# Solar-powered planetary test rover

**Who needs it**
- University groups and space clubs rehearse Mars missions on rocky ground. They need a small, remotely driven, solar-powered rover that sends pictures and picks up stones.
- We build two a year, each ordered by one customer, who may ask for changes and will repair it on site.
- Mid-priced: club and university budgets pay for it.

**Driving**
- Loose rock and sand, with stones up to 30 mm high under the body or a wheel.
- 0.3 m/s on the level. Climbs 20° slopes, turns on the spot, and stays put on such a slope with the power off.

**Sampling**
- A gripping arm lifts stones of up to 100 g and 40 mm from the ground ahead.
- It must not drop them if power fails.
- Beginners will drive it into rocks. It must survive that.

**Seeing**
- Live pictures of the way ahead and of the gripper, from at least 350 mm up, and to both sides without turning the rover.

**Energy**
- A two-hour session with 30 minutes of driving, without sun.
- A clear day's sun refills it. It also charges from the customers' 24 V supply, which has a 5.5 × 2.5 mm barrel plug.
- Batteries change on site within ten minutes, with hand tools.

**Safety**
- One press on the rover stops all motion. It also stops within 1 s of losing radio contact.

**Limits**
- At most 8 kg, so one person can carry it.
- 700 × 700 × 550 mm with the arm raised, to fit a car boot.
- Dust, dew and light frost. Nobody drives it in rain.

**Our means**
- A general workshop with lathe, mill, saws and assembly benches. Outside suppliers offer castings, mouldings, sheet metal, 3D prints, gears, springs, circuit boards and coatings.

The designer's answer:

## What the ground and the stone ask

I size the drives for the full 8 kg, or 78.5 N.

- **Climbing 20° with 10% rolling drag:** 78.5 × (0.34 + 0.09) = 34 N. On 67.5 mm wheel radius, that is 0.58 N m for each of four wheels.
- **Turning on the spot by skidding**, friction 0.7, wheelbase 240 mm, track about 280 mm at the narrower rear axle: 0.7 × 78.5 × 240 / (2 × 280) = 24 N a side, or 0.8 N m a wheel.
- **Arm stretched level with 100 g:** with estimated link masses, 9.81 × (0.12 × 0.045 + 0.16 × 0.145 + 0.19 × 0.25 + 0.10 × 0.303) = 1.04 N m at the shoulder.

## Choices that set the layout

| Question | Option | Result |
|---|---|---|
| Rough ground | Four rigid wheels | A stone under one wheel lifts another clear |
| | Six wheels on rocking arms | Two more 0.2 kg gearmotors, with wheels and wiring; too dear |
| | **Four sprung wheels** | 44 mm of travel in front, 54 mm at the rear |
| Steering | Swivelling wheels | Extra actuators, to save torque that the motors have |
| | **Skid steering** | 0.8 N m against 1.0 rated |
| Sun | One 450 × 340 panel | Covers the charger and blocks the mast |
| | **Two 225 × 340 wings, splayed 12°** | The gap widens from 40 to 181 mm; the mast stands in it, and the charger below stays in reach |
| Arm joints | Model servos | Need current to hold; drop the stone if power fails |
| | **Small gearmotor and worm** | Can hold without current |

## A backbone with an axle at each end

A 40 × 30 × 1.5 box tube carries two identical bulkheads, 240 mm apart. Equal 80 mm arms, 47 mm apart in height, keep each wheel upright through its travel. The springs have 1.2 N/mm. The arm hangs ahead of the front axle, so the front springs carry 27 N and the rear ones 11 N. The rover therefore stands about 6° nose down.

Each wheel has a 37 mm gearmotor that reaches into the rim. Two ball bearings carry the hub, so the motor's shaft sees only torque.

## Reaching the ground

The shoulder stands 167 mm above the ground. Links of 90, 110 and 112 mm bring the finger tips to within 10 mm of it, about 200 mm ahead of the shoulder, with shoulder, elbow and wrist bent 72°, 50° and 35°. A few degrees more close the gap. The jaws open 2 × 30 × (sin 38° + sin 8°) = 45 mm.

| Axis | Needs, N m | Rated | Clutch slips |
|---|---|---|---|
| Wheel | 0.8 | 1.0 | – |
| Base, arm level on a 20° side slope | 0.36 | 1.05 | 1.7 |
| Shoulder | 1.04 | 1.55 | 2.2 |
| Elbow | 0.6 | 1.05 | 1.7 |
| Wrist | 0.2 | 1.05 | 1.7 |
| Gripper, 1 N a jaw | 0.06 | 0.6 | 0.9 |

All five arm drives share one layout: gearmotor, 1:1 spur pair, 34:1 worm and slipping clutch. The clutch protects the teeth when the arm meets a rock. A potentiometer behind it still reads the true angle after a slip.

At 2.2 N m the shoulder's worm wheel has 129 N on its teeth. One acetal tooth 6 mm wide would see about 58 MPa at its root, close to its strength. The elbow's clutch slips at only 1.7 N m, but the elbow too holds the arm's weight for long spells, up to 0.6 N m, under which acetal would creep. Both therefore get bronze wheels on steel worms. The other three need 0.36 N m at most, see about 45 MPa at the root when a clutch slips at 1.7 N m, and keep acetal on aluminium.

## Made two at a time

No mould or die pays at this volume. Printing in nylon powder gives ribs, bosses and hollow cases without tools, but not bearing fits. Those seats are printed 0.4 mm a side undersize and milled; the square sockets are broached. Folded sheet gets an inside radius equal to its thickness.

| Pieces | Material | Process |
|---|---|---|
| Bulkheads, suspension arms, uprights, rims, nose, battery tray | PA12 | Powder printing; bearing seats milled |
| Arm links, gear cases, gripper | PA12 | Powder printing; seats milled, sockets broached |
| Backbone, mast, deck rails | Aluminium 6063-T6 | Sawn, drilled |
| Electronics box, arm shelf, camera mounts | Aluminium 5052-H32 | Laser cut, folded where needed |
| Hubs, stays, braces, damper stops | Aluminium 6061-T6 | Turned |
| Hinge pins | Stainless steel 303 | Turned |
| Arm shafts, light worms | Aluminium 7075-T6 | Turned, worms hobbed, hard anodised |
| Shoulder and elbow worms | 42CrMo4 | Turned, hobbed |
| Their wheels | Phosphor bronze | Turned, hobbed, lapped |
| Other worm wheels | Acetal | Turned, hobbed |
| Control board | FR4 | Etched, placed, varnished |

Bought complete: tyres, dampers, motors, bearings, framed solar modules, cameras, pan servo, battery packs, charger, radio modem and switchgear.

## Leads that cross moving joints

Each arm drive has five thin cores; with the gripper's lamp that makes 27. They are tied or clamped down on both sides of every joint, with a free loop between, so no pull reaches a solder tag. They enter the box through a fitted grommet. The cameras' leads hang in a drip loop before they enter the mast.

## Building it and opening it again

Bulkheads go on the backbone first, then rear suspension, rear frame, box, deck, front suspension, nose, mast, arm and wheels. The board goes in last, on a drawer from the right. The leads are plugged in with the drawer 120 mm out. The wheels' four plugs and the batteries follow once it is home. To change a battery, the customer removes one side cover with four screws.

## Check against the brief

| Target | Verdict |
|---|---|
| 8 kg | Met on estimate: 6 to 7 kg; weigh the first one |
| 700 × 700 × 550 mm | Met: about 580 × 622 × 495, arm upright |
| 0.3 m/s | 67 rpm × 0.424 m = 0.47 m/s without load; to be tested loaded |
| Climb 20°, turn on the spot | Met on torque; grip to be tested |
| Stay put on 20° | Missed: gear friction and shorted motors only slow it to a creep, so it needs a chock until each wheel motor has a brake that a spring shuts when its power is cut, also by the stop button. The webs of the suspension arms must make room for it, since at full droop only 3 mm are free behind the motor. The model below doesn't have the brakes yet: their size and the webs' new shape are still to be worked out, and the rover can't be released without them |
| 30 mm stone under the body | 42 mm clear at rest. With the front springs fully pressed, the nose would drop to about 26 mm, so a sleeve on each front damper ends the wheel's rise 80 × (sin 5° + sin 2°) = 9.8 mm sooner, for at least 26 + 9.8 = 35.8 mm. How far the tyres squash under that load is still to be measured; it may be 5.8 mm at most |
| 30 mm stone under a wheel | To be tested; the rear wheels have only 3.5 mm of droop left and can lift. On the level they should stay down: the other three wheels take (30 − 3.5) / 3 = 8.8 mm each, which at 1.2 × 0.64² = 0.5 N/mm relieves the rear one of 4.4 N, and it carries about 11 × 0.64 = 7 N, since a spring moves 0.64 mm for each mm of its wheel. Downhill it carries less, so the test belongs there |
| 100 g, 40 mm stone | Met: 1.55 against 1.04 N m; jaws open 45 mm |
| Holds without power | To be tested: the 4.8° worm locks only while friction stays above about 0.08; a joint that creeps needs a brake on its motor |
| Survives rocks | Clutches fitted; to be tested. A push straight along the stretched arm slips none of them, so the strength of links and shelf is still to be worked out for it |
| View from 350 mm | Height and pan met: two separately tilted cameras at about 425 mm, panning 90° each way; to be tested at the ground, where the bent arm can hide the gripper |
| Two hours, 30 min driving | Met on capacity: electronics 27 Wh / 6.6 W = 4 h; 30 min of wheels at rated torque take 5.2 A × 0.5 h = 2.6 of 5 Ah, and the rest runs all five arm motors and the pan servo for 2.4 Ah / 1.95 A = 1.2 h |
| Refill in a clear day | 82 Wh / 16 W = 5 h at full power, longer with the charger's losses and a low sun on flat panels; to be tested, since mast and cameras shade some cells |
| 24 V supply | Met: the socket matches, and both it and the charger take 30 V. Supplies may run 10% high, at 26.4 V, which is too much for a 25 V charger |
| Battery change in ten minutes | To be timed |
| Repair on site | Not shown: screws, clips and plugs free most pieces, but wheel bearings are glued in and arm links pressed on; the spares and pullers to send along are to be worked out |
| Stop button, radio loss | One relay cuts the power of every motor, from the button or the controller's watchdog; delay to be tested, and on a slope the stopped rover still creeps until it has the wheel brakes |
| Dust, dew, frost | Grommets, covers and a varnished board; to be tested |
| Mid price | Not costed; to be done before an order is taken |

Three more points stay open. The arm makes the nose heavy: I estimate that the rear lifts at 0.55 g of braking, so an emergency stop on a descent may lift it. On 20°, all braking together must stay under 0.55 × cos 20° = 0.52 of the weight; holding takes 0.34. Nose down, the light rear wheels skid and add little, so the front pair's brakes alone are to be set between the two, the rear pair's alike, and all tested together. They must replace the braking by shorted motors, which alone reaches up to 0.5, and not add to it. The arm can strike the deck, and the controller must keep them apart, within limits still to be worked out. The cameras' 1.2 GHz video senders need a permit in many countries: each buyer must still be asked whether they can get one; if not, the senders must change band.

design.py (build123d, millimetres) builds the pieces and their assembly, and ends with product, the parts list, where each made piece names the folder of its shop programs. Part 1 of 4:

FILE: design.py
"""Solar-powered planetary test rover: four sprung, skid-steered wheels, two solar wings, a camera mast and a five-motor arm."""

import math
from collections import defaultdict
from contextlib import contextmanager

from build123d import *

# The body's sizes count from the front axle: x to the rover's left, y to the rear, z up.

# Wheels
TYRE_D, TYRE_W, TYRE_WALL = 135, 78, 2
LUGS, LUG_H, LUG_W, LUG_SWEEP = 18, 4.5, 6.5, 16
TYRE_RIB_R, TYRE_RIB_W, TYRE_RIB_H = 52, 4, 1.2  # the ring on each side wall, where the bars end
RIM_D, RIM_W, RIM_WALL, RIM_LIP = 70, 66, 2, 2
RIM_DISC_Z, RIM_DISC_T = 28, 3
WHEELBASE = 240
HUB_Z, HUB_L, HUB_D, HUB_HEX, HUB_HEX_L = 5, 23, 17, 12, 6  # 12 mm model-car wheel hexagon
HUB_BORE, HUB_BORE_L, HUB_COLLAR, HUB_SCREW_Z = 6.02, 14.5, 6, 8  # takes the 6 mm D shaft
INNER_BEARING, OUTER_BEARING = (12, 21, 5, 14.9), (15, 24, 5, 17.9)  # 6801 and 6802, sealed: bore, outside, width, inner ring
OUTER_BEARING_Z = HUB_Z + INNER_BEARING[2] + HUB_COLLAR
CIRCLIP_D, CIRCLIP_T, CIRCLIP_SLOT, CIRCLIP_Z = 25.2, 1.2, 1.3, OUTER_BEARING_Z + OUTER_BEARING[2]  # inverted bore ring JV 24 x 1.2 in a groove to DIN 472
CIRCLIP_W = 2.8  # nothing reaches further in, so it bears on the outer ring alone
UPRIGHT_BOSS_D, UPRIGHT_TOP = 30, CIRCLIP_Z + CIRCLIP_SLOT + 2
SEAT_GAP, SEAT_TIGHT = 0.05, 0.008  # room for the retaining compound round an outer ring; m5 in an inner ring

# Wheel motor, 37 mm spur gearhead
MOTOR_D, MOTOR_GEARS, MOTOR_CAN_D, MOTOR_CAN_L, MOTOR_CAP, MOTOR_LEAD = 37, 26.5, 34.5, 30.7, 15.4, 11
MOTOR_OFFSET, MOTOR_FACE, MOTOR_WALL, MOTOR_PCD = 7, -2, 3, 31
MOTOR_SHAFT_D, MOTOR_SHAFT_L, MOTOR_FLAT = 6, 21, 2.5
MOTOR_FLOAT = 0.4  # the hub centres the motor by its shaft before its screws are tightened

# Suspension
PIVOT_X, PIVOT_Z, PIVOT_RISE = 27, 67, 47
WISHBONE_L, WISHBONE_GAP, WISHBONE_LEG, EYE_D = 80, 42, 6, 10
WHEEL_OUT, WHEEL_UP = 45, 17  # wheel centre from the wishbone's outer pin
FRONT_DROOP, REAR_DROOP = 12, 33  # as the springs settle under the arm's weight
FULL_BUMP, FULL_DROOP = -5, 36
FRONT_BUMP = 2  # a sleeve on each front damper ends the wheel's rise here, so that the nose clears a 30 mm stone
PIN_D, PIN_L, PIN_BORE, PIN_GROOVE_D, PIN_GROOVE_W, PIN_GROOVE_Z = 3, 58, 3.2, 2.3, 0.65, 27.15  # DIN 6799 grooves
SIDE_PLAY, PIN_ACCESS = 0.25, 5  # the upper inner pins are drawn out through nose and rear plate
DAMPER_TOP, DAMPER_LUG, DAMPER_Y = (36, 168), (55, 12), 38.5
DAMPER_D, DAMPER_L, DAMPER_BORE, DAMPER_GUIDE, DAMPER_PISTON, DAMPER_ROD_D, DAMPER_EYE_W = 13, 55, 10, 5, 4, 3.5, 5.8
TOWER_PIN_L, TOWER_PIN_BORE = 30, 4.2  # the damper's upper pin passes the tower from behind, where a key reaches it
SPRING_D, SPRING_WIRE, SPRING_COILS = 19, 1.6, 11
FRONT_SPRING_FREE, REAR_SPRING_FREE = 93.5, 97.5  # 1.2 N/mm: they carry 27 and 11 N, and stay seated at full droop
SPRING_TOP, SPRING_FOOT = 26, 14  # seats, from the damper's eyes
SPRING_SPIGOT = SPRING_D - 2 * SPRING_WIRE - 0.4, 3  # centres the spring on each seat

# Chassis
SPINE_W, SPINE_H, SPINE_WALL, SPINE_Z, SPINE_FRONT, SPINE_REAR = 40, 30, 1.5, 62, -50, 296
BOX_CORNER, EDGE_BREAK = 0.5, 0.4  # the corners of all box sections, as extruded; the chamfer on those too long to tumble
SPINE_TOP = SPINE_Z + SPINE_H
SPINE_CEILING = SPINE_TOP - SPINE_WALL
SPINE_BOLT, SPINE_ACCESS = 11, 8  # screws bear on the upper wall, through holes in the lower one
TOWER_TOP, TOWER_T, WINDOW_D, BULKHEAD_TIE = 176, 8, 20, 3
LEDGE, LEDGE_TOP = (8, 9, 4), 141  # the leads pass each tower's window, tied to a ledge
UNIT_EARS, UNIT_Y, UNIT_SIZE = 27, -20, (44, 52, 23)  # modem and charger on the towers
NOSE_Y, NOSE_W, NOSE_TOP, NOSE_T, NOSE_BOLT_Y = -60, 112, 139, 5, -40

# Leads and their ties
CORE_D, CORES, LEAD_TIE_D = 0.9, 5, 3.4  # each arm gearbox has five finely stranded cores of 0.08 mm2
CORE_RINGS = {2: (2,), 5: (5,), 7: (6, 1), 10: (8, 2), 12: (9, 3), 22: (14, 7, 1), 27: (15, 9, 3)}  # how so many cores lie in a bundle, from the outside in
TIE_BAR, TIE_WAY = (4, 9, 2), (3.2, 1.5)  # the leads are tied to such a bar on each side of every joint: wide, long, thick, and the way round it
TIE_RISE = TIE_BAR[2] + TIE_WAY[1]
FRONT_BUNDLE_D, REAR_BUNDLE_D, DRAWER_BUNDLE_D = 6, 8, 10  # the arm's and the modem's leads; the rear plate's; those with the mast's
CAMERA_LEAD_D, SERVO_LEAD_D = 2.5, 1.1

# Electronics box: every lead comes in through a grommet that fits it, and the board is varnished against dew; its seams keep out grit, but not driving rain
BOX_W, BOX_FRONT, BOX_REAR, BOX_TOP, BOX_T = 160, 47, 187, 183, 1.5
BOX_MID = (BOX_FRONT + BOX_REAR) / 2
BAR, BAR_L = 10, 86  # corner bars
BAR_Z = BOX_TOP - BOX_T - BAR_L
BAR_WALL_HOLES, BAR_SIDE_HOLES, BAR_TOP_THREAD = (5.5, 69.5), (14.5, 60.5), 8
BAR_X, BAR_Y = (BOX_W - BAR) / 2, (BOX_REAR - BOX_FRONT - BAR) / 2 - BOX_T
BOX_BOLT_Y, FLOOR_GROMMET_AT, GROMMET_Z = 60, (42, 57), 150
WALL_GROMMET, FLOOR_GROMMET = (16, REAR_BUNDLE_D, 21, 2), (12, 4, 16, 2)  # hole, bore, flange and its thickness; split, they go in after the plugs have passed
TRUNK_GROMMET = WALL_GROMMET[0], FRONT_BUNDLE_D, *WALL_GROMMET[2:]
BOARD_SIZE, BOARD_R, BOARD_HOLES, BOARD_Z = (140, 112, 1.6), 3, (64, 51), 38
ARM_SOCKETS, WHEEL_SOCKET, PLUG_H = [(x, -49) for x in (-44, -22, 0, 22, 44)], (63, 24), 9
SOCKETS = {"drive pack": (-53, 50), "logic pack": (-23, 50), "drive switch": (-35.4, 40), "logic switch": (-4.9, 41), "charger": (-16, 40), "stop": (6, 49),
           "servo": (17, 49), "left camera": (30, 49), "right camera": (44, 49), "modem": (-63, 0), "lamp": (63, 0)}
PLUG_PITCH = {"XH": 2.5, "PH": 2, "ZH": 1.5, "VH": 3.96, "Micro-Fit": 3}  # JST and Molex series: sockets with unlike pins differ in series or pin count
TRAY_T, TRAY_WALL, TRAY_POST_D, CLAMP_Y, CLAMP_W, CLAMP_T, CUSHION_T, CUSHION_FREE = 2, 1.6, 9, 50, 20, 3, 2, 3
TONGUE_X, TONGUE_H, TONGUE_TIE_Z = 72, 83, 68  # the leads are tied to the drawer's left end, which leaves them slack for 120 mm of pull
DRIVE_PACK, LOGIC_PACK, DRIVE_PACK_Y, LOGIC_PACK_Y = (143, 49, 25), (105, 34, 25), -18, 26
PACK_END, PACK_PAD, PACK_PAD_Z = -DRIVE_PACK[0] / 2, (80, 12, 10), 11  # both packs end behind the right side cover, whose pad holds them

# Deck
RAIL, RAIL_WALL, RAIL_Z = 15, 1.5, 205.5
FRONT_RAIL_L, REAR_RAIL_L, REAR_RAIL_Y = 515, 615, 288
FRONT_RAIL_Y = BOX_FRONT + RAIL / 2
POST_X, POST_L, REAR_PLATE_T = 79, 120, 1.5
ROD_END_L, ROD_END_W, ROD_END_STUD = 14, 8, 7
STAY_D, STAY_L, STAY_THREAD = 6, 77, 9
BRACE_D, BRACE_THIN_D, BRACE_L, BRACE_THICK_L = 8, 5, 85, 53  # the thin end takes an M3 thread
SWITCH_X, SWITCH_Z = 32, 170  # main switch, stop button and charge socket stand in a row
STOP_AT, SWITCH_AT, SOCKET_AT = (0, SWITCH_Z), (-SWITCH_X, SWITCH_Z), (SWITCH_X, SWITCH_Z)
TAG_COVER, TAG_COVER_WALL, TAG_COVER_SCREW, TAG_COVER_HOLE = (99, 27, 44), 1.2, 52, 14
PANEL_W, PANEL_L, PANEL_H, PANEL_SPLAY, PANEL_CORNER = 225, 340, 18, 12, (20, 19)
FRAME_WALL, FRAME_LIP, FRAME_FLANGE, FRAME_PORT, STUD_IN = 1.5, 8, 19, (4.5, 7.5), 11
FRAME_THREAD, FRAME_SCREW_L = (2.9, 1.1), 16  # the corner screws have cut their thread in the frame's ports
LAMINATE_T, LAMINATE_Z = 1.8, 14.8  # a 1.6 mm glass-fibre board and its film, with no glass
CELLS, CELL_SIZE, CELL_GAP = (4, 9), (49, 33.5), 2
JUNCTION_AT, JUNCTION_SIZE, CLIP_STUD, STUD_TOP = (50, 170), (40, 30, 11), 52.5, 5.5
TUBE_D, TUBE_WALL, LEFT_TUBE_L, RIGHT_TUBE_L, REAR_TUBE_L = 3.5, 0.8, 162, 185, 105
LEFT_TUBE_Z, TUBE_ROOT, RIGHT_TUBE_Z, RIGHT_TUBE_SWEEP, RIGHT_TUBE_DROOP = (213.5, 217.5), (4, 14), 213, 14, 2
TUBE_SEAT, TUBE_WAIST, FEEDER_WAY = 15, 2.8, (9, 9)  # the pair of tubes shares one waisted seat, with no web between
REAR_TUBE_AT, REAR_TUBE_Z, CLIP_H = (26, 17), -10, 13  # from its clip's stud
DIPOLE_D, DIPOLE_L = 1.7, 62  # half a wave at 2.4 GHz

# Mast and cameras
MAST_D, MAST_WALL, MAST_Y, MAST_L, MAST_BOLT, MAST_LEAD_HOLE, MAST_LEAD_D = 25, 1.5, 107, 173, 10, 135, 10
FOOT_T, FOOT_H, FOOT_SCREW_X, FOOT_PAD, FOOT_DRAIN = 4, 34, 21, 16.5, (4, 2.5)  # what runs down the mast leaves over the lid
LID_GROMMET, MAST_GROMMET, GROMMET_SKIN = (16, 12, 21, 2), (MAST_LEAD_D, 7, 14, 1.5), 0.8  # blind: each lead pierces the skin before it gets its plug
CAMERA_LEADS, SERVO_LEADS = [(x, 2.5) for x in (1.6, -1.6)], [(x, -2.5) for x in (-2, 0, 2)]  # where they do so
CAP_H, CAP_SPIGOT, TIE_Z = 21, 14, 151
SERVO_CASE, SERVO_MID, SERVO_EAR_HOLES, SERVO_HORN_TOP, HORN_HOLE = (22.8, 12.2), -5.3, 27.8, 15, 14
HEAD_W, HEAD_FRONT, HEAD_REAR, HEAD_T, HEAD_PAN = 112, -6, 27, 1.5, -12
CAMERA_SIZE, CAMERA_X, CAMERA_Y, CAMERA_Z, LENS_D, LENS_L = (32, 24, 23), 38, 5, 19, 13, 12
GRILLE_X, GRILLE_PITCH, GRILLE_HOLE = 10.5, 3, 2  # three microphone holes in a recess on each side of the lens
CRADLE_T, CRADLE_FRONT, CRADLE_REAR, CRADLE_H, CRADLE_BOLT = 1, -7, 30, 29, (8, 14)
TILT_ARM, TILT_RANGE, CAMERA_TILTS = 8, (-15, 40), (25, 0)
AERIAL_AT, AERIAL_SOCKET = (0, 4), 5
WHITE_AERIAL, THIN_AERIAL = (1.4, 34, 48, 26, 14), (1.2, 10, 45, 30, 42)  # wire, straight, bend, radius, straight
AERIAL_TIP_D, AERIAL_TIP_L = 2.4, 4

# Arm shelf and base
SHELF_Z, SHELF_T, SHELF_R, SHELF_NECK_W, SHELF_W, SHELF_FLANGE_W = 119, 3, 53, 114, 130, 102
SHELF_BOLT_X, SHELF_BOLT_Z, BRACKET_BOLT_Y, BRACKET_BOLT_Z = 44, 131, -95, (75, 98)
BRACKET_W, BRACKET_FRONT, BRACKET_BOTTOM = 20, -105, 66
ARM_Y, ARM_PCD, ARM_BOLT_ANGLE = -148, 70, 55
BASE_T, BASE_RIM_R, BASE_RIM_H = 3.5, 51, 9.5
RING_R, RING_CORE_R, RING_T, RING_PITCH, RING_Z, RING_TOP = 48, 45, 5, 8, 14.5, 34
THRUST_D, THRUST_BORE, THRUST_T = 90, 78, 1
TURNTABLE_Z, TURNTABLE_H, SADDLE_T, SADDLE_R, SPOKE_R, SPOKE_ANGLE = 35.1, 9, 3, 45.5, 36, 35
SPOKE_W, TURNTABLE_HUB_D = 6, 34
BASE_RANGE, BASE_LUG_R, BASE_LUG_ANGLE = 135, (28, 34), 12  # a lug under one spoke meets a stop in the foot
HOOD_W, HOOD_FRONT, HOOD_REAR, HOOD_H, HOOD_SCREW, HOOD_HOLE, HOOD_OUTLET = 78, 36, 76, 41, (32, 69), (14, 66), 29
HOOD_TIE_Z, SADDLE_TIE = HOOD_H + 5, (24, 31)

# Arm gearbox: z is the output axis; worm and motor lie across the tail, toward +x
# Lithium grease on a PAO oil, free of silicone and PTFE, is brushed on the teeth; the case is not packed
CASE_R, CASE_L, CASE_HALF, CASE_WALL, GRIPPER_TAIL_R = 21, 55, 14, 1.5, 12
CASE_SCREWS, CASE_POST_D, LID_SCREW_Z, SPIGOT_D = ((12.8, -17.4), (12.8, 17.4), (50.5, -7), (50.5, 16)), 6.4, 7, 4.2
CASE_EDGE_X, CASE_EDGE_Z, PALM_BOSS = (8, 40), 9.3, (-10, -13.5)
LEAD_Y, LEAD_NICHE, LEAD_GROMMET = 4, (3.5, 8.6), (5, 2.5, 8, 1.5)  # the one outlet lies in the parting plane, and the cores are tied down beside it
TAIL_TIE_Z, DUCT_X, DUCT, DUCT_WALL = 9, 21, (4, 3), 1.2  # the sensor's cores pass the worm in a duct
MODULE, WHEEL_TEETH, WHEEL_FACE, WORM_PD, BACKLASH = 1, 34, 6, 12, 0.05  # 59 N on the teeth for each N m
LIFTING = "shoulder", "elbow"  # these two bear the arm's weight: a steel worm, a bronze wheel and a lined clutch
BRONZE_FACE, BRONZE_WEB, LINING_BORE, LINING_PLAY = 5, 2, 18, 0.2
LINING_T = (WHEEL_FACE - BRONZE_WEB) / 2
LEAD_ANGLE = math.degrees(math.asin(MODULE / WORM_PD))
WORM_LEAD = math.pi * MODULE / math.cos(math.radians(LEAD_ANGLE))
WHEEL_PD = WHEEL_TEETH * WORM_LEAD / math.pi
WORM_X = (WHEEL_PD + WORM_PD) / 2 + 0.03  # the seats of bush, worm and motor are milled in one set-up
SPUR_MODULE, SPUR_TEETH, SPUR_FACE, SPUR_Z = 0.6, 28, 3, 12  # the pinion and the worm's own gear
N20_X, N20_FACE, N20_SIZE, N20_GEARS, N20_CAN, N20_FLAT = WORM_X + SPUR_MODULE * SPUR_TEETH + 0.03, 9.2, (12, 10), 9, 15, 1
N20_SEAT, N20_PLAY = (2.4, 7), 0.02
PINION_L, PINION_HUB_D, PINION_BORE, PINION_SCREW_Z = 7, 8, 3.02, 5
WORM_L, WORM_NECK_D, WORM_SHOULDER_D, WORM_END = 12, 9, 7, 19.3
WORM_BEARING, WORM_SEAT, WORM_SEAT_W = (5, 13, 4, 7.6), 15.5, 2  # 695
SHIM, WORM_FLOAT = (10, 5.05, 0.5), 0.04  # shims are chosen to the measured case, to leave this much end float
BUSH_D, BUSH_BORE, BUSH_L, BUSH_FLANGE, BUSH_Z = 12, 10, 4, 18, 11  # seat H7; the flange lies inside, so it can't work out
SHAFT_D, SHAFT_SEAT_D, SHAFT_SEAT_Z, SHAFT_FLATS = BUSH_BORE - 0.05, 12, BUSH_Z - 1.1, 10.5  # the seat ends in M12 x 1
SHAFT_SQUARE, SQUARE_FROM, SHAFT_END, STUB_END, STUB_START, SHAFT_THREAD = 7, 14.5, 24, 23.5, -13.5, 9
SOCKET = SHAFT_SQUARE - 0.05  # broached, a press fit without play
CLUTCH_D, CLUTCH_FLANGE, CLUTCH_PLATE_T, WHEEL_BORE = 28, 2, 1.2, SHAFT_SEAT_D + 0.03  # the wheel slips between flange and plate
WHEEL_SEAT_D, WHEEL_SEAT_L = SHAFT_SEAT_D - 0.05, WHEEL_FACE + 1  # leaves room for the hard anodising, and for an acetal wheel to shrink in frost
DISC_SPRING, DISC_FITTED, CLUTCH_NUT_T = (25, 12.2, 0.9), 1.25, 2.5  # two nested discs, 1.6 high when free: 1290 N as drawn, and up to 1720
# Each clutch is greased before it is set, so grease can't weaken it later; its nut is drawn up until a torque wrench reads the slip that ARM_DRIVES gives.
# As drawn, at a greased friction of 0.08, a lined one slips at 2.4 N m and an acetal one at 2.2; at 0.055 the nut still reaches 2.2 and 2.0.
SENSOR_D, SENSOR_ROTOR_D, SENSOR_T, SENSOR_Z, SENSOR_LUG = 25, 15, 4, -9.5, (15.5, 9)  # potentiometer on the output, behind the clutch

# Arm links and gripper
UPPER_ARM_L, FOREARM_L, HAND_L = 90, 2 * CASE_L, 112
LINK_IN, LINK_OUT, LINK_BOSS, LINK_W, LINK_END_D = 19, SHAFT_END, SQUARE_FROM, 16, 20
KNOB_D, KNOB_H = 14, 3
STRAP_W, STRAP_L, STRAP_T = 25, 102, 3
LINK_GROOVE, LINK_TIE_Y, STRAP_TIE = 2, 50, (-16.3, 37)  # the leads are gathered at the middle of each link, and at the strap's edge
PALM_AT, PALM_T, PALM_FLOOR, PALM_ROOT, CHEEK_SCREW, CHEEK_SINK = 53, 8, 3.5, (23.5, 30.7), 4.5, 1.5
SECTOR_MODULE, SECTOR_TEETH, CRANK_L, CRANK_T, GUIDE_OFFSET = 1, 20, 30, 5.7, (11, -4)
SECTOR_X = SECTOR_MODULE * SECTOR_TEETH / 2
JAW_SHUT, JAW_OPEN = -8, 38  # crank angles for 0 and 45 mm
PEG_D, PEG_ALONG = 5, 10  # the guide links meet these pegs when the jaws are open
PAD_SIZE, LAMP_HOLDER_H, LAMP_SEAT, LAMP_GRIP = (18, 12, 2), 3.5, 5, 0.8
ARM_TURN, SHOULDER, ELBOW, WRIST, JAW = 20, 15, 57, -27, 11

# Holes
M2_CLEAR, M3_CLEAR, M4_CLEAR, M4_CLINCH = 2.4, 3.4, 4.5, 5.4
PILOT, TAPPING_CLEAR, TAPPING_HEAD = 2.3, 3.2, 6.2  # for 2.9 tapping screws in PA12
SMALL_PILOT, SMALL_CLEAR, SMALL_HEAD = 1.75, 2.4, 4.6  # and for 2.2
WASHERS = {3: (7, 3.2, 0.5), 4: (9, 4.3, 0.8)}  # ISO 7089
M3_INSERT, M4_INSERT = (4, 6), (5, 8)
PRINT_PLAY = 0.3  # a side, where a printed piece slips over or into another
PRINT_STOCK = 0.4  # a side, on printed seats and sockets that are then milled or broached

UP = Align.CENTER, Align.CENTER, Align.MIN
DOWN = Align.CENTER, Align.CENTER, Align.MAX
X, Y, Z = Vector(1, 0, 0), Vector(0, 1, 0), Vector(0, 0, 1)
SIDES = 1, -1


def sin(angle):
    return math.sin(math.radians(angle))


def cos(angle):
    return math.cos(math.radians(angle))


def polar(radius, angle):
    return radius * cos(angle), radius * sin(angle)


def four(x, y):
    return [(i * x, k * y) for k in (-1, 1) for i in SIDES]


def facing(at, way, across=None):
    """A place whose z points along way."""
    return Plane(origin=at, x_dir=across, z_dir=way).location


def block(xs, ys, zs, mode=Mode.ADD):
    """A box between its limits, in the open part."""
    with Locations(tuple(sum(limits) / 2 for limits in (xs, ys, zs))):
        Box(*(abs(b - a) for a, b in (xs, ys, zs)), mode=mode)


def boss(d, height, way, *places, mode=Mode.ADD):
    """Round bosses from each place along way, in the open part."""
    with Locations(*[facing(at, way) for at in places]):
        Cylinder(d / 2, height, align=UP, mode=mode)


def holes(d, depth, way, *places):
    boss(d, depth, way, *places, mode=Mode.SUBTRACT)


def blind_hole(d, depth, core, further, way, at):
    """A thread or a reamed bore; the drill before it goes further, and leaves its point."""
    holes(d, depth, way, at)
    holes(core, depth + further, way, at)
    with Locations(facing(Vector(at) + way * (depth + further), way)):
        Cone(core / 2, 0, 0.3 * core, align=UP, mode=Mode.SUBTRACT)


def tapped_hole(d, pitch, depth, way, at):
    blind_hole(d, depth, d - pitch, 3 * pitch, way, at)


def anchor(at, along, up):
    """A place on the face of a tie's bar: the leads lie on the side of its y, and run along its z."""
    return facing(at, along, up.cross(along))


def tie_bar(*anchors):
    """Bars on two feet, with a way round each for a cable tie, in the open part."""
    (wide, long, thick), (gap, room) = TIE_BAR, TIE_WAY
    with Locations(*anchors):
        block((-wide / 2, wide / 2), (-TIE_RISE, 0), (-long / 2, long / 2))
        block((-wide / 2 - room, wide / 2 + room), (-TIE_RISE, 0), (-gap / 2, gap / 2), Mode.SUBTRACT)
        block((-wide / 2, wide / 2), (-thick, 0), (-gap / 2, gap / 2))


def ring_radius(cores):
    return CORE_D / 2 / sin(180 / cores) if cores > 1 else 0


def bundle_d(cores):
    return round(2 * ring_radius(CORE_RINGS[cores][0]) + CORE_D, 1)


def section(points):
    """A half section for revolving about z, from (radius, z) corners."""
    return Plane.XZ * Face(Wire.make_polygon([(r, z, 0) for r, z in points]))


def gear_outline(pitch_d, module, teeth, backlash, angles):
    """The root circle of a gear of 20 degrees, with involute teeth at the given angles."""
    pitch, base = pitch_d / 2, pitch_d / 2 * cos(20)
    root, tip = pitch - 1.25 * module, pitch + module

    def involute(radius):
        angle = math.acos(min(base / radius, 1))
        return math.degrees(math.tan(angle) - angle)

    def half(radius):
        return 90 / teeth - math.degrees(backlash / pitch_d) + involute(pitch) - involute(radius)

    with BuildSketch(mode=Mode.PRIVATE) as outline:
        with BuildLine():
            for angle, following in zip(angles, [*angles[1:], angles[0] + 360]):
                for side in SIDES:
                    Line(polar(root, angle + side * half(base)), polar(base, angle + side * half(base)))
                    ThreePointArc(*[polar(r, angle + side * half(r)) for r in (base, pitch, tip)])
                ThreePointArc(*[polar(tip, angle + k * half(tip)) for k in (-1, 0, 1)])
                ThreePointArc(*[polar(root, a) for a in (angle + half(base), (angle + following) / 2, following - half(base))])
        make_face()
    return outline.sketch


def damper_eyes(droop):
    """The damper's upper and lower eye, as (x, z), at a wishbone angle."""
    along, above = DAMPER_LUG
    return DAMPER_TOP, (PIVOT_X + along * cos(droop) + above * sin(droop), PIVOT_Z - along * sin(droop) + above * cos(droop))


def damper_length(droop):
    return math.dist(*damper_eyes(droop))


def spring_length(droop):
    return damper_length(droop) - SPRING_TOP - SPRING_FOOT


def rail_crossing(across, rail_y):
    """Where a line along a panel crosses a rail: how far along the panel, and how far out on the rail."""
    along = (rail_y - PANEL_CORNER[1] + across * sin(PANEL_SPLAY)) / cos(PANEL_SPLAY)
    return along, PANEL_CORNER[0] + across * cos(PANEL_SPLAY) + along * sin(PANEL_SPLAY)


def strut_top(length):
    """How far out on the front rail a strut of that length ends."""
    return BAR_X - math.sqrt((length + 2 * ROD_END_L) ** 2 - (RAIL_Z - BAR_Z - BAR_WALL_HOLES[0]) ** 2)


# Hole patterns that two pieces share
MOTOR_SCREWS = [(x, y - MOTOR_OFFSET) for x, y in (polar(MOTOR_PCD / 2, a) for a in (210, 270, 330))]
BULKHEAD_BOLTS = [(0, side * SPINE_BOLT) for side in SIDES]
SPINE_HOLES = [(x, axle + y) for axle in (0, WHEELBASE) for x, y in BULKHEAD_BOLTS]
SPINE_HOLES += [(side * SPINE_BOLT, y) for y in (NOSE_BOLT_Y, BOX_MID - BOX_BOLT_Y, BOX_MID + BOX_BOLT_Y, REAR_RAIL_Y) for side in SIDES]
UPPER_PINS = [(side * PIVOT_X, PIVOT_Z + PIVOT_RISE) for side in SIDES]
ARM_BOLTS = four(*polar(ARM_PCD / 2, 90 - ARM_BOLT_ANGLE))
BASE_SCREWS = [(-y, x) for x, y in CASE_SCREWS]
HOOD_SCREWS = [(side * HOOD_SCREW[0], HOOD_SCREW[1]) for side in SIDES]
PALM_SCREWS = [(x - SECTOR_X, -y) for x, y in (PALM_BOSS, CASE_SCREWS[1])]
COVER_SCREWS = [(side * TAG_COVER_SCREW, SWITCH_Z) for side in SIDES]
GUIDE_PIVOTS = [(side * (SECTOR_X + GUIDE_OFFSET[0]), GUIDE_OFFSET[1]) for side in (-1, 1)]
STUD_LINES = STUD_IN, PANEL_W - STUD_IN
RAILS = FRONT_RAIL_Y, REAR_RAIL_Y
DECK_Z = RAIL_Z + RAIL / 2
FINGER_L = HAND_L - PALM_AT - CRANK_L
JAW_FACE = PAD_SIZE[2] - SECTOR_X - CRANK_L * sin(JAW_SHUT)
LEFT_TUBES = [facing((-TUBE_ROOT[0], TUBE_ROOT[1], z), (-cos(PANEL_SPLAY), -sin(PANEL_SPLAY), 0)) for z in LEFT_TUBE_Z]
RIGHT_TUBE = facing((*TUBE_ROOT, RIGHT_TUBE_Z), (cos(RIGHT_TUBE_SWEEP), -sin(RIGHT_TUBE_SWEEP), -sin(RIGHT_TUBE_DROOP)))
WINGS = [Pos(side * PANEL_CORNER[0], PANEL_CORNER[1], DECK_Z) * Rot(0, 0, -side * PANEL_SPLAY) * Pos(side * PANEL_W / 2, PANEL_L / 2) for side in SIDES]
FRONT_CLIP = WINGS[0] * Pos(CLIP_STUD, STUD_IN - PANEL_L / 2)
REAR_CLIP = WINGS[1] * Pos(CLIP_STUD, PANEL_L / 2 - STUD_IN)
REAR_TUBE = REAR_CLIP * Pos(-REAR_TUBE_AT[0], REAR_TUBE_AT[1], REAR_TUBE_Z)


# Running gear

def make_rim():
    r, w = RIM_D / 2, RIM_W / 2
    disc_top = RIM_DISC_Z + RIM_DISC_T
    with BuildPart() as rim:
        revolve(section([(r - RIM_WALL, -w), (r, -w), (r, w - RIM_LIP), (r + RIM_LIP, w - RIM_LIP), (r + RIM_LIP, w), (r - RIM_WALL, w),
                         (r - RIM_WALL, disc_top), (0, disc_top), (0, RIM_DISC_Z - 5), (10, RIM_DISC_Z - 5), (13, RIM_DISC_Z), (r - RIM_WALL, RIM_DISC_Z)]), Axis.Z)
        chamfer(rim.edges().group_by(Axis.Z)[0].sort_by(SortBy.RADIUS)[-1], 0.8)
        with BuildSketch(Plane.XY.offset(RIM_DISC_Z)):
            RegularPolygon((HUB_HEX + 0.3) / 2, 6, major_radius=False)
        extrude(amount=-HUB_HEX_L, mode=Mode.SUBTRACT)
        with Locations((0, 0, disc_top)):
            Hole(M4_CLEAR / 2)
            with PolarLocations(22.5, 6):
                Hole(7)
    return rim.part


def make_hub():
    """A collar between two bearings: they take the wheel's load and tilt, and the motor's shaft only its torque."""
    inner, outer = ((bearing[0] + SEAT_TIGHT) / 2 for bearing in (INNER_BEARING, OUTER_BEARING))
    low, high = INNER_BEARING[2], OUTER_BEARING_Z - HUB_Z
    with BuildPart() as hub:
        revolve(section([(0, 0), (inner - 0.4, 0), (inner, 0.4), (inner, low), (HUB_D / 2, low), (HUB_D / 2, high), (outer, high), (outer, HUB_L - 1.5), (outer - 1.5, HUB_L), (0, HUB_L)]), Axis.Z)
        with BuildSketch(Plane.XY.offset(HUB_L - HUB_HEX_L)):
            Circle(HUB_D)
            RegularPolygon(HUB_HEX / 2, 6, major_radius=False, mode=Mode.SUBTRACT)
        extrude(amount=HUB_HEX_L, mode=Mode.SUBTRACT)
        blind_hole(HUB_BORE, HUB_BORE_L, 5.8, 0.5, Z, (0, 0, 0))
        holes(4, HUB_L, Z, (0, 0, 0))  # M4 for the wheel screw
        holes(4, HUB_D, Y, (0, 0, HUB_SCREW_Z))  # M4 for the set screw
    return hub.part


def make_upright(stock=0):
    """z is the axle, outward; y points down. The motor lies in the sleeve, the bearings in the boss"""
    half = WISHBONE_GAP / 2 - SIDE_PLAY
    back, front = -WHEEL_OUT - EYE_D / 2, MOTOR_FACE + MOTOR_WALL
    pins = WHEEL_UP, WHEEL_UP - PIVOT_RISE
    bore = MOTOR_D + 2 * MOTOR_FLOAT
    with BuildPart() as upright:
        with BuildSketch(Plane.YZ):
            with Locations((sum(pins) / 2, -WHEEL_OUT)):
                SlotCenterToCenter(PIVOT_RISE, EYE_D)
        extrude(amount=half, both=True)
        boss(bore + 3.6, front - back, Z, (0, -MOTOR_OFFSET, back))
        boss(UPRIGHT_BOSS_D, UPRIGHT_TOP - MOTOR_FACE, Z, (0, 0, MOTOR_FACE))
        with BuildSketch(*[Plane(origin=(0, -MOTOR_OFFSET, front), x_dir=polar(1, a), z_dir=polar(1, a - 90)) for a in (240, 300)]):
            Polygon((7, 0), (bore / 2 + 1, 0), (7, OUTER_BEARING_Z), align=None)  # ribs between the motor's screws
        extrude(amount=1.25, both=True)
        holes(bore, MOTOR_FACE - back, Z, (0, -MOTOR_OFFSET, back))
        holes(12 + 2 * MOTOR_FLOAT, MOTOR_WALL, Z, (0, 0, MOTOR_FACE))
        holes(INNER_BEARING[1] - 3, HUB_Z, Z, (0, 0, front))
        holes(INNER_BEARING[1] + 1, UPRIGHT_TOP, Z, (0, 0, HUB_Z + INNER_BEARING[2]))
        for bearing, z in ((INNER_BEARING, HUB_Z), (OUTER_BEARING, OUTER_BEARING_Z)):
            holes(bearing[1] + SEAT_GAP - 2 * stock, UPRIGHT_TOP, Z, (0, 0, z + stock))
        chamfer(upright.edges().group_by(Axis.Z)[-1].sort_by(SortBy.RADIUS)[0], 0.5)
        if not stock:
            holes(CIRCLIP_D, CIRCLIP_SLOT, Z, (0, 0, CIRCLIP_Z))
        holes(4, UPRIGHT_BOSS_D, Y, (0, 0, HUB_Z + HUB_SCREW_Z))  # way for the set screw's key, and a drain
        holes(3 + 2 * MOTOR_FLOAT, MOTOR_WALL, Z, *[(x, y, MOTOR_FACE) for x, y in MOTOR_SCREWS])
        holes(PIN_BORE, 2 * half, X, *[(-half, y, -WHEEL_OUT) for y in pins])
    return upright.part


def suspension_arm(lugs):
    """Two legs and a web that clears the motor's tail; lugs take the damper, on either leg."""
    with BuildPart() as arm:
        with BuildSketch(Plane.XZ):
            with Locations((0, 0), (WISHBONE_L, 0)):
                Circle(EYE_D / 2)
            with Locations((WISHBONE_L / 2, 0)):
                Rectangle(WISHBONE_L, EYE_D if lugs else 7)
            if lugs:
                along, above = DAMPER_LUG
                Polygon((along - 24, 0), (along + 20, 0), (along + 3, above + 3.5), (along - 3, above + 3.5), align=None)
        extrude(amount=WISHBONE_GAP / 2 + WISHBONE_LEG, both=True)
        if lugs:
            boss(EYE_D + 1, 2 * (DAMPER_Y - 3), Y, (along, 3 - DAMPER_Y, above))
        block((-EYE_D, WISHBONE_L + EYE_D), (-WISHBONE_GAP / 2, WISHBONE_GAP / 2), (-EYE_D, 3 * EYE_D), Mode.SUBTRACT)
        with BuildSketch():
            with Locations((24, 0)):
                Rectangle(28, WISHBONE_GAP)
                with Locations((0, -10), (0, 10)):
                    RectangleRounded(16, 14, 4, mode=Mode.SUBTRACT)
        extrude(amount=2.5, both=True)
        holes(PIN_BORE, 2 * PIN_L, Y, (0, -PIN_L, 0), (WISHBONE_L, -PIN_L, 0))
        if lugs:
            for side in SIDES:
                holes(M3_INSERT[0], M3_INSERT[1] + 3, -side * Y, (along, side * (DAMPER_Y - 3), above))
    return arm.part


def make_wishbone():
    return suspension_arm(lugs=True)


def make_upper_link():
    return suspension_arm(lugs=False)


def make_hinge_pin():
    with BuildPart() as pin:
        Cylinder(PIN_D / 2, PIN_L)
        chamfer(pin.edges().filter_by(GeomType.CIRCLE), 0.3)
        with Locations(*[(0, 0, side * (PIN_GROOVE_Z + PIN_GROOVE_W / 2)) for side in SIDES]):
            Cylinder(PIN_D, PIN_GROOVE_W, mode=Mode.SUBTRACT)
            Cylinder(PIN_GROOVE_D / 2, PIN_GROOVE_W)
    return pin.part


def sleeve(d, bore, length):
    with BuildPart() as tube:
        Cylinder(d / 2, length, align=UP)
        Hole(bore / 2)
    return tube.part


def make_front_spring():
    return sleeve(SPRING_D, SPRING_D - 2 * SPRING_WIRE, spring_length(FRONT_DROOP))


def make_rear_spring():
    return sleeve(SPRING_D, SPRING_D - 2 * SPRING_WIRE, spring_length(REAR_DROOP))


def make_damper_stop():
    """Slips over the damper's body up to the spring's upper spigot; at full rise the spring cup's spigot meets it."""
    return sleeve(DAMPER_D + 2, DAMPER_D + 0.1, spring_length(FRONT_BUMP) - 2 * SPRING_SPIGOT[1])


# Chassis

def tube_ends(tube, axis):
    """The outer and inner edges of a tube's two sawn ends."""
    return tube.faces().filter_by(axis).edges()


def make_spine():
    with BuildPart() as spine:
        with BuildSketch(Plane.XZ.offset(-SPINE_FRONT)):
            RectangleRounded(SPINE_W, SPINE_H, BOX_CORNER)
            Rectangle(SPINE_W - 2 * SPINE_WALL, SPINE_H - 2 * SPINE_WALL, mode=Mode.SUBTRACT)
        extrude(amount=SPINE_FRONT - SPINE_REAR)
        chamfer(tube_ends(spine, Axis.Y), EDGE_BREAK)
        for d, side in ((M4_CLEAR, 1), (SPINE_ACCESS, -1)):
            holes(d, SPINE_WALL, -side * Z, *[(x, y, side * SPINE_H / 2) for x, y in SPINE_HOLES])
        chamfer(spine.edges().group_by(Axis.Z)[0].filter_by(GeomType.CIRCLE), EDGE_BREAK)
    return spine.part


def make_bulkhead():
    """A closed ring round the spine, with four pin bosses and the dampers' tower; its floor ties the lower pins together."""
    half, inside = WISHBONE_GAP / 2 - SIDE_PLAY, SPINE_W / 2 + PRINT_PLAY
    upper, (eye_x, eye_z) = PIVOT_Z + PIVOT_RISE, DAMPER_TOP
    pins = [(side * PIVOT_X, z) for side in SIDES for z in (PIVOT_Z, upper)]
    wide, long, thick = LEDGE
    ledge_end, floor = TOWER_T + long - half, SPINE_Z - 2 * PRINT_PLAY - BULKHEAD_TIE
    with BuildPart() as bulkhead:
        with BuildSketch(Plane.XZ):
            with Locations((0, floor)):
                Rectangle(2 * inside + 8, upper - floor, align=(Align.CENTER, Align.MIN))
            with Locations((0, SPINE_TOP)):
                Rectangle(2 * inside, SPINE_H + 2 * PRINT_PLAY, align=(Align.CENTER, Align.MAX), mode=Mode.SUBTRACT)
            with Locations((0, SPINE_TOP + 4)):
                Rectangle(2 * inside, upper, align=(Align.CENTER, Align.MIN), mode=Mode.SUBTRACT)
            with Locations(*pins):
                Circle(EYE_D / 2)
        extrude(amount=half, both=True)
        with BuildSketch(Plane.XZ.offset(half)):
            edge = [(inside + 2, SPINE_TOP), (inside + 2, upper), (PIVOT_X, upper + 20), (eye_x + 6, eye_z - 6), (eye_x + 6, TOWER_TOP)]
            Polygon(*edge, *[(-x, z) for x, z in edge[::-1]], align=None)
            with Locations((0, LEDGE_TOP - 1 + WINDOW_D / 2)):
                Circle(WINDOW_D / 2, mode=Mode.SUBTRACT)
        extrude(amount=-TOWER_T)
        block((-wide / 2, wide / 2), (-half, ledge_end), (LEDGE_TOP - thick, LEDGE_TOP))
        block((-wide / 2, wide / 2), (ledge_end - 2, ledge_end), (LEDGE_TOP - thick - 2, LEDGE_TOP))  # keeps the tie on
        block((-eye_x - 6, eye_x + 6), (-half - 6, -half), (eye_z - 6, TOWER_TOP))
        eyes = [(side * eye_x, 3 - DAMPER_Y, eye_z) for side in SIDES]
        boss(EYE_D + 1, TOWER_PIN_L - 6, Y, *eyes)
        boss(11, 12, Z, *[(x, y, SPINE_TOP) for x, y in BULKHEAD_BOLTS])
        holes(TOWER_PIN_BORE, TOWER_PIN_L, Y, *eyes)
        holes(M4_INSERT[0], 12, Z, *[(x, y, SPINE_TOP) for x, y in BULKHEAD_BOLTS])
        holes(SPINE_ACCESS + 2, BULKHEAD_TIE, Z, *[(x, y, floor) for x, y in BULKHEAD_BOLTS])
        holes(PIN_BORE, 2 * half, Y, *[(x, -half, z) for x, z in pins])
        holes(PILOT, 9, -Z, *[(side * UNIT_EARS, UNIT_Y, TOWER_TOP) for side in SIDES])
    return bulkhead.part


def make_nose():
    """Closes the spine and carries the arm's shelf."""
    half, saddle = NOSE_W / 2, SPINE_W / 2 + 4
    bolts = [(side * SHELF_BOLT_X, NOSE_Y, z) for side in SIDES for z in (*BRACKET_BOLT_Z, SHELF_BOLT_Z)]
    with BuildPart() as nose:
        with BuildSketch(Plane.XZ.offset(-NOSE_Y)):
            edge = [(half - 4, SPINE_Z), (half, SPINE_Z + 4), (half, SHELF_Z), (half - 6, NOSE_TOP)]
            Polygon(*edge, *[(-x, z) for x, z in edge[::-1]], align=None)
        extrude(amount=-NOSE_T)
        boss(11, SPINE_FRONT - NOSE_Y, Y, *bolts)
        block((-saddle, saddle), (NOSE_Y, NOSE_BOLT_Y + 8), (SPINE_Z, SPINE_TOP + 12))
        with BuildSketch(Plane.YZ.offset(saddle), Plane.YZ.offset(4 - saddle)):
            Polygon((NOSE_Y + 1, SPINE_TOP + 12), (NOSE_BOLT_Y + 8, SPINE_TOP + 12), (NOSE_Y + 1, NOSE_TOP - 2), align=None)
        extrude(amount=-4)
        block((-SPINE_W / 2 - PRINT_PLAY, SPINE_W / 2 + PRINT_PLAY), (SPINE_FRONT, 0), (SPINE_Z, SPINE_TOP), Mode.SUBTRACT)
        holes(M4_INSERT[0], SPINE_FRONT - NOSE_Y, Y, *bolts)
        holes(PIN_ACCESS, NOSE_T, Y, *[(x, NOSE_Y, z) for x, z in UPPER_PINS])
        holes(M4_INSERT[0], 12, Z, *[(side * SPINE_BOLT, NOSE_BOLT_Y, SPINE_TOP) for side in SIDES])
    return nose.part


# Electronics box; its pieces count from the middle of the floor's underside

BOX_L, BOX_H = BOX_REAR - BOX_FRONT, BOX_TOP - BOX_T - SPINE_TOP
TUB_FLOOR_HOLES = [(M4_CLINCH, four(SPINE_BOLT, BOX_BOLT_Y)), (TAPPING_CLEAR, four(*BOARD_HOLES)), (FLOOR_GROMMET[0], four(*FLOOR_GROMMET_AT))]
TUB_WALL_HOLES = [(M3_CLEAR, [(side * BAR_X, BAR_Z - SPINE_TOP + z) for side in SIDES for z in BAR_WALL_HOLES]), (WALL_GROMMET[0], [(0, GROMMET_Z - SPINE_TOP)])]
SIDE_HOLES = [(M3_CLEAR, [(side * BAR_Y, BAR_Z - SPINE_TOP + z) for side in SIDES for z in BAR_SIDE_HOLES])]
LID_HOLES = [(M3_CLEAR, four(BAR_X, BAR_Y)), (M4_CLINCH, [(side * FOOT_SCREW_X, MAST_Y - BOX_MID) for side in SIDES]), (LID_GROMMET[0], [(0, MAST_Y - BOX_MID)])]
CLAMP_HOLES = [(TAPPING_CLEAR, [(0, side * CLAMP_Y) for side in SIDES])]
REAR_PLATE_HOLES = [(M4_CLEAR, [(side * POST_X, z) for side in SIDES for z in (SPINE_TOP + RAIL / 2, RAIL_Z)]), (16.2, [STOP_AT]),
                    (12.2, [SWITCH_AT, SOCKET_AT]), (TAPPING_CLEAR, COVER_SCREWS), (PIN_ACCESS, UPPER_PINS)]
BAYS = [(size, (PACK_END + size[0] / 2, y)) for size, y in ((DRIVE_PACK, DRIVE_PACK_Y), (LOGIC_PACK, LOGIC_PACK_Y))]


def make_tub():
    with BuildPart() as tub:
        with BuildSketch(Plane.YZ) as channel:
            Rectangle(BOX_L, BOX_H, align=(Align.CENTER, Align.MIN))
            fillet(channel.vertices().group_by(Axis.Y)[0], 2 * BOX_T)
            with Locations((0, BOX_T + BOX_H)):
                RectangleRounded(BOX_L - 2 * BOX_T, 2 * BOX_H, BOX_T, mode=Mode.SUBTRACT)
        extrude(amount=BOX_W / 2, both=True)
        for d, places in TUB_FLOOR_HOLES:
            holes(d, BOX_T, Z, *places)
        for d, places in TUB_WALL_HOLES:
            holes(d, BOX_L, Y, *[(x, -BOX_L / 2, z) for x, z in places])
    return tub.part


def plate(width, length, radius, thickness, patterns=(), middle=(0, 0)):
    """A flat plate with round corners and patterns of holes."""
    with BuildPart() as flat:
        with BuildSketch():
            with Locations(middle):
                RectangleRounded(width, length, radius)
            for d, places in patterns:
                with Locations(*places):
                    Circle(d / 2, mode=Mode.SUBTRACT)
        extrude(amount=thickness)
    return flat.part


def make_side_cover():
    return plate(BOX_L, BOX_H, 2, BOX_T, SIDE_HOLES, (0, BOX_H / 2))


def make_lid():
    return plate(BOX_W + 2 * BOX_T, BOX_L, 2, BOX_T, LID_HOLES)


def make_corner_bar():
    with BuildPart() as bar:
        Box(BAR, BAR, BAR_L, align=UP)
        holes(3, BAR, Y, *[(0, -BAR / 2, z) for z in BAR_WALL_HOLES])
        holes(3, BAR, X, *[(-BAR / 2, 0, z) for z in BAR_SIDE_HOLES])
        tapped_hole(3, 0.5, BAR_TOP_THREAD, -Z, (0, 0, BAR_L))
    return bar.part


def make_tray():
    """A drawer that leaves the box sideways: two battery bays that are open at their right end, posts for the board and the battery clamp,
    and two tongues that carry the leads and, under the lid, keep the drawn-out drawer from tipping"""
    wide, _, thick = LEDGE
    posts, clamp_posts = four(*BOARD_HOLES), CLAMP_HOLES[0][1]
    clamp_z, post_side = TRAY_T + DRIVE_PACK[2] + CUSHION_T, BOARD_HOLES[1] - TRAY_POST_D / 2 - 0.5
    with BuildPart() as tray:
        with BuildSketch():
            RectangleRounded(2 * BOARD_HOLES[0] + TRAY_POST_D + 2, 2 * BOARD_HOLES[1] + TRAY_POST_D + 2, 4)
            with Locations(*four(FLOOR_GROMMET_AT[0] - 5, FLOOR_GROMMET_AT[1] + 2)):
                RectangleRounded(42, 26, 4, mode=Mode.SUBTRACT)
            with Locations((0, -BOX_BOLT_Y - 5), (0, BOX_BOLT_Y + 5)):
                Rectangle(40, 20, mode=Mode.SUBTRACT)
        extrude(amount=TRAY_T)
        with BuildSketch():
            for (length, width, _), at in BAYS:
                with Locations(at):
                    RectangleRounded(length + 1 + 2 * TRAY_WALL, width + 1 + 2 * TRAY_WALL, 2)
        extrude(amount=10)
        boss(TRAY_POST_D, BOARD_Z, Z, *posts)
        boss(TRAY_POST_D, clamp_z, Z, *clamp_posts)
        with Locations(*[(TONGUE_X, side * BOARD_HOLES[1]) for side in SIDES]):
            block((0, thick), (-wide / 2, wide / 2), (0, TONGUE_H))
            block((BOARD_HOLES[0] - TONGUE_X, 0), (-1, 1), (0, BOARD_Z - 4))
            for edge in SIDES:
                block((thick, thick + 1.5), (-wide / 2, wide / 2), [TONGUE_TIE_Z + edge * z for z in (2, 4)])  # keeps the tie on
        for (length, width, _), (x, y) in BAYS:
            with Locations((x, y, TRAY_T)):
                Box(length + 1, width + 1, BOARD_Z, align=UP, mode=Mode.SUBTRACT)
            with Locations((x, y, 0)):
                with GridLocations(length / 2 - 4, 0, 2, 1):
                    Box(length / 2 - 16, width - 14, 2 * TRAY_T, mode=Mode.SUBTRACT)
        block((-BOX_W / 2, PACK_END + 4), (-post_side, post_side), (TRAY_T, BOARD_Z), Mode.SUBTRACT)
        holes(PILOT, 10, Z, *posts)
        holes(PILOT, 10, -Z, *[(x, y, BOARD_Z) for x, y in posts], *[(x, y, clamp_z) for x, y in clamp_posts])
    return tray.part


def make_battery_clamp():
    return plate(CLAMP_W, 2 * CLAMP_Y + 10, 3, CLAMP_T, CLAMP_HOLES)


def make_cushion():
    return plate(CLAMP_W, 2 * CLAMP_Y - 14, 2, CUSHION_FREE)  # soft foam, squeezed by a third


def make_pack_pad():
    return plate(*PACK_PAD[:2], 2, PACK_PAD[2])  # foam, squeezed by 1.5 mm


def make_control_board():
    return plate(*BOARD_SIZE[:2], BOARD_R, BOARD_SIZE[2], [(3.2, four(*BOARD_HOLES))])


def make_rear_plate():
    return plate(2 * POST_X + RAIL, POST_L, 2, REAR_PLATE_T, REAR_PLATE_HOLES, (0, SPINE_TOP + POST_L / 2))


def make_tag_cover():
    """Shuts in the solder tags behind the rear plate; its rim is z = 0"""
    (width, height, depth), wall = TAG_COVER, TAG_COVER_WALL
    screws = [(x, 0) for x, _ in COVER_SCREWS]
    with BuildPart() as cover:
        with BuildSketch() as outline:
            RectangleRounded(width, height, 4)
        extrude(amount=depth)
        boss(8, 10, Z, *screws)
        with BuildSketch():
            offset(outline.sketch, -wall)
        extrude(amount=depth - wall, mode=Mode.SUBTRACT)
        holes(PILOT, 10, Z, *screws)
        Hole(TAG_COVER_HOLE / 2)
    return cover.part


# Deck; a rail's holes are (diameter, x, direction)

def stud_holes(rail_y):
    return [(M4_CLEAR, side * rail_crossing(line, rail_y)[1], Z) for side in SIDES for line in STUD_LINES]


POST_HOLES = [(M4_CLEAR, side * POST_X, Y) for side in SIDES]
FRONT_RAIL = FRONT_RAIL_L, [*stud_holes(FRONT_RAIL_Y), (M4_CLEAR, 0, Y), *[(M3_CLEAR, side * strut_top(length), Y) for side in SIDES for length in (STAY_L, BRACE_L)]]
REAR_RAIL = REAR_RAIL_L, [*stud_holes(REAR_RAIL_Y), *POST_HOLES]

TAIL_BAR = 2 * POST_X + RAIL, [*[(M4_CLEAR, side * SPINE_BOLT, Z) for side in SIDES], *POST_HOLES]
POST = POST_L, [(M4_CLEAR, z - SPINE_TOP - POST_L / 2, Y) for z in (SPINE_TOP + RAIL / 2, RAIL_Z)]


def square_tube(length, drilled, chamfered=False):
    with BuildPart() as tube:
        with BuildSketch(Plane.YZ):
            RectangleRounded(RAIL, RAIL, BOX_CORNER)
            Rectangle(RAIL - 2 * RAIL_WALL, RAIL - 2 * RAIL_WALL, mode=Mode.SUBTRACT)
        extrude(amount=length / 2, both=True)
        if chamfered:
            chamfer(tube_ends(tube, Axis.X), EDGE_BREAK)
        for d, x, way in drilled:
            holes(d, RAIL, way, X * x - way * RAIL / 2)
    return tube.part


def make_front_rail():
    return square_tube(*FRONT_RAIL, chamfered=True)


def make_rear_rail():
    return square_tube(*REAR_RAIL, chamfered=True)


def make_tail_bar():
    return square_tube(*TAIL_BAR)


def make_post():
    return square_tube(*POST)


def make_stay():
    with BuildPart() as stay:
        Cylinder(STAY_D / 2, STAY_L, align=UP)
        tapped_hole(3, 0.5, STAY_THREAD, Z, (0, 0, 0))
        tapped_hole(3, 0.5, STAY_THREAD, -Z, (0, 0, STAY_L))
    return stay.part


def make_brace():
    thick, thin = BRACE_D / 2, BRACE_THIN_D / 2
    with BuildPart() as brace:
        revolve(section([(0, 0), (thick - 0.5, 0), (thick, 0.5), (thick, BRACE_THICK_L - 2), (thin, BRACE_THICK_L), (thin, BRACE_L), (0, BRACE_L)]), Axis.Z)
        tapped_hole(3, 0.5, STAY_THREAD, Z, (0, 0, 0))
        tapped_hole(3, 0.5, STAY_THREAD, -Z, (0, 0, BRACE_L))
    return brace.part


def make_aerial_holder():
    """Reaches forward from the front rail and holds the three blue tubes."""
    top, front = LEFT_TUBE_Z[1] + 4, TUBE_ROOT[1] - 8
    with BuildPart() as holder:
        block((-14, 14), (front, BOX_FRONT), (RAIL_Z - 6, top))
        fillet(holder.edges().filter_by(Axis.Y), 2)
        block((-10, 10), (TUBE_ROOT[1] + 6, BOX_FRONT - 7), (RAIL_Z - 6, top), Mode.SUBTRACT)
        block((-12, 12), (BOX_FRONT, BOX_FRONT + 8), (DECK_Z + 0.1, DECK_Z + 3))  # lip that keeps it level
        holes(M4_CLEAR, BOX_FRONT, -Y, (0, BOX_FRONT, RAIL_Z))
        holes(8.4, 15, Y, (0, front, RAIL_Z))
        with Locations(*LEFT_TUBES, RIGHT_TUBE):
            Cylinder(TUBE_D / 2 + 0.1, TUBE_SEAT, align=UP, mode=Mode.SUBTRACT)
        with BuildSketch(Plane(origin=LEFT_TUBES[0].position, x_dir=Z, z_dir=Plane(LEFT_TUBES[0]).z_dir)):
            Rectangle(LEFT_TUBE_Z[1] - LEFT_TUBE_Z[0], TUBE_WAIST, align=(Align.MIN, Align.CENTER))
        extrude(amount=TUBE_SEAT, mode=Mode.SUBTRACT)
        with BuildSketch(Plane.XZ.offset(2 - TUBE_ROOT[1])):
            with Locations((0, sum(LEFT_TUBE_Z) / 2)):
                RectangleRounded(*FEEDER_WAY, 1)  # the feeder comes in from behind
        extrude(amount=-8, mode=Mode.SUBTRACT)
    return holder.part


def make_front_clip():
    """Hangs on a stud under the panel's front bar and takes the long tube's end."""
    with BuildPart() as clip:
        block((-9, 5), (-30, 6), (-CLIP_H, 0))
        fillet(clip.edges().filter_by(Axis.Y), 1.5)
        block((-7.5, 3.5), (-STUD_IN - 2.1, -STUD_IN - 0.1), (0, 2))  # lip against the bar
        Hole(M4_CLEAR / 2)
        with Locations(FRONT_CLIP.inverse() * RIGHT_TUBE):
            Cylinder(TUBE_D / 2 + 0.1, 2 * RIGHT_TUBE_L, align=UP, mode=Mode.SUBTRACT)
    return clip.part


def make_rear_clip():
    """Holds the yellow tube behind the panel"""
    out, back = REAR_TUBE_AT
    with BuildPart() as clip:
        with BuildSketch(Plane.XY.offset(-CLIP_H)):
            with Locations((0, 0)):
                Circle(6)
            with Locations((-out, back)):
                Circle(5.9)
            make_hull()
        extrude(amount=CLIP_H)
        boss(2 * (back - STUD_IN) - 0.4, 8, Z, (-out, back, 0))
        Hole(M4_CLEAR / 2)
        holes(TUBE_D + 0.2, 2 * CLIP_H, Z, (-out, back, REAR_TUBE_Z))
        holes(2, CLIP_H, Z, (-out, back, -CLIP_H))
    return clip.part


def make_left_tube():
    return sleeve(TUBE_D, TUBE_D - 2 * TUBE_WALL, LEFT_TUBE_L)


def make_right_tube():
    return sleeve(TUBE_D, TUBE_D - 2 * TUBE_WALL, RIGHT_TUBE_L)


def make_rear_tube():
    return sleeve(TUBE_D, TUBE_D - 2 * TUBE_WALL, REAR_TUBE_L)


# Mast and camera head

def make_mast_foot():
    rail, rail_z = FRONT_RAIL_Y + RAIL / 2 - MAST_Y, RAIL_Z - BOX_TOP
    with BuildPart() as foot:
        with BuildSketch():
            SlotCenterToCenter(2 * FOOT_SCREW_X, 14)
            Circle(MAST_D / 2 + 6)
        extrude(amount=FOOT_T)
        boss(MAST_D + 6, FOOT_H, Z, (0, 0, 0))
        boss(8, 2 * FOOT_PAD, X, (-FOOT_PAD, 0, FOOT_T + MAST_BOLT))
        block((-2.5, 2.5), (rail, 0), (0, rail_z))
        boss(12, -rail, Y, (0, rail, rail_z))
        holes(MAST_D + 2 * PRINT_PLAY, FOOT_H, Z, (0, 0, FOOT_T))
        chamfer(foot.edges().group_by(Axis.Z)[-1].sort_by(SortBy.RADIUS)[0], 0.8)
        Hole(MAST_D / 2 - MAST_WALL)  # clears the lid's grommet
        with PolarLocations(MAST_D / 2, 4, 45):
            Box(MAST_D, *FOOT_DRAIN, align=UP, mode=Mode.SUBTRACT)
        holes(M4_CLEAR, FOOT_T, Z, *[(side * FOOT_SCREW_X, 0, 0) for side in SIDES])
        holes(M3_CLEAR, 2 * MAST_D, X, (-MAST_D, 0, FOOT_T + MAST_BOLT))
        holes(M4_INSERT[0], 12, Y, (0, rail, rail_z))
    return foot.part


def make_mast():
    with BuildPart() as mast:
        Cylinder(MAST_D / 2, MAST_L, align=UP)
        Hole(MAST_D / 2 - MAST_WALL)
        holes(M3_CLEAR, MAST_D, X, (-MAST_D / 2, 0, MAST_BOLT))
        holes(MAST_LEAD_D, MAST_D, Y, (0, 0, MAST_LEAD_HOLE))  # for the cameras' leads
    return mast.part


def make_mast_cap():
    """Plugs into the mast and holds the pan servo, which slides in from the right with its lead on; its top is z = 0, and x points forward."""
    length, width = SERVO_CASE
    with BuildPart() as cap:
        with BuildSketch():
            with Locations((SERVO_MID, 0)):
                RectangleRounded(38, MAST_D + 2, 8)
        extrude(amount=-2.5)
        with BuildSketch():
            with Locations((SERVO_MID + 1, 0)):
                SlotOverall(34, MAST_D - 1)
        extrude(amount=-CAP_H)
        boss(MAST_D - 2 * MAST_WALL - 0.24, CAP_SPIGOT, -Z, (0, 0, -CAP_H))
        chamfer(cap.edges().group_by(Axis.Z)[0], 0.8)
        ends = [SERVO_MID + side * (length / 2 + PRINT_PLAY) for side in SIDES]
        block(ends, (-MAST_D, width / 2 + PRINT_PLAY), (-17, 0), Mode.SUBTRACT)
        block((0, 10), (-MAST_D, 3), (-17, -8), Mode.SUBTRACT)  # way for the lead
        holes(17, CAP_H, -Z, (0, 0, -17))
        holes(1.6, 7, -Z, *[(SERVO_MID + side * SERVO_EAR_HOLES / 2, 0, 0) for side in SIDES])
    return cap.part


CRADLE_BOLTS = [(side * CRADLE_BOLT[0], CRADLE_BOLT[1]) for side in SIDES]
HEAD_HOLES = [(5, [(0, 0)]), (M2_CLEAR, [(side * HORN_HOLE, 0) for side in SIDES]), (M3_CLEAR, [(side * CAMERA_X + x, CAMERA_Y + y) for side in SIDES for x, y in CRADLE_BOLTS])]
CHEEK_OUTLINE = [(CRADLE_REAR, 5), (8, CRADLE_H), (CRADLE_FRONT, CRADLE_H)]
TILT_SLOT_W = 2.7


def make_head_plate():
    return plate(HEAD_W, HEAD_REAR - HEAD_FRONT, 3, HEAD_T, HEAD_HOLES, (0, (HEAD_FRONT + HEAD_REAR) / 2))
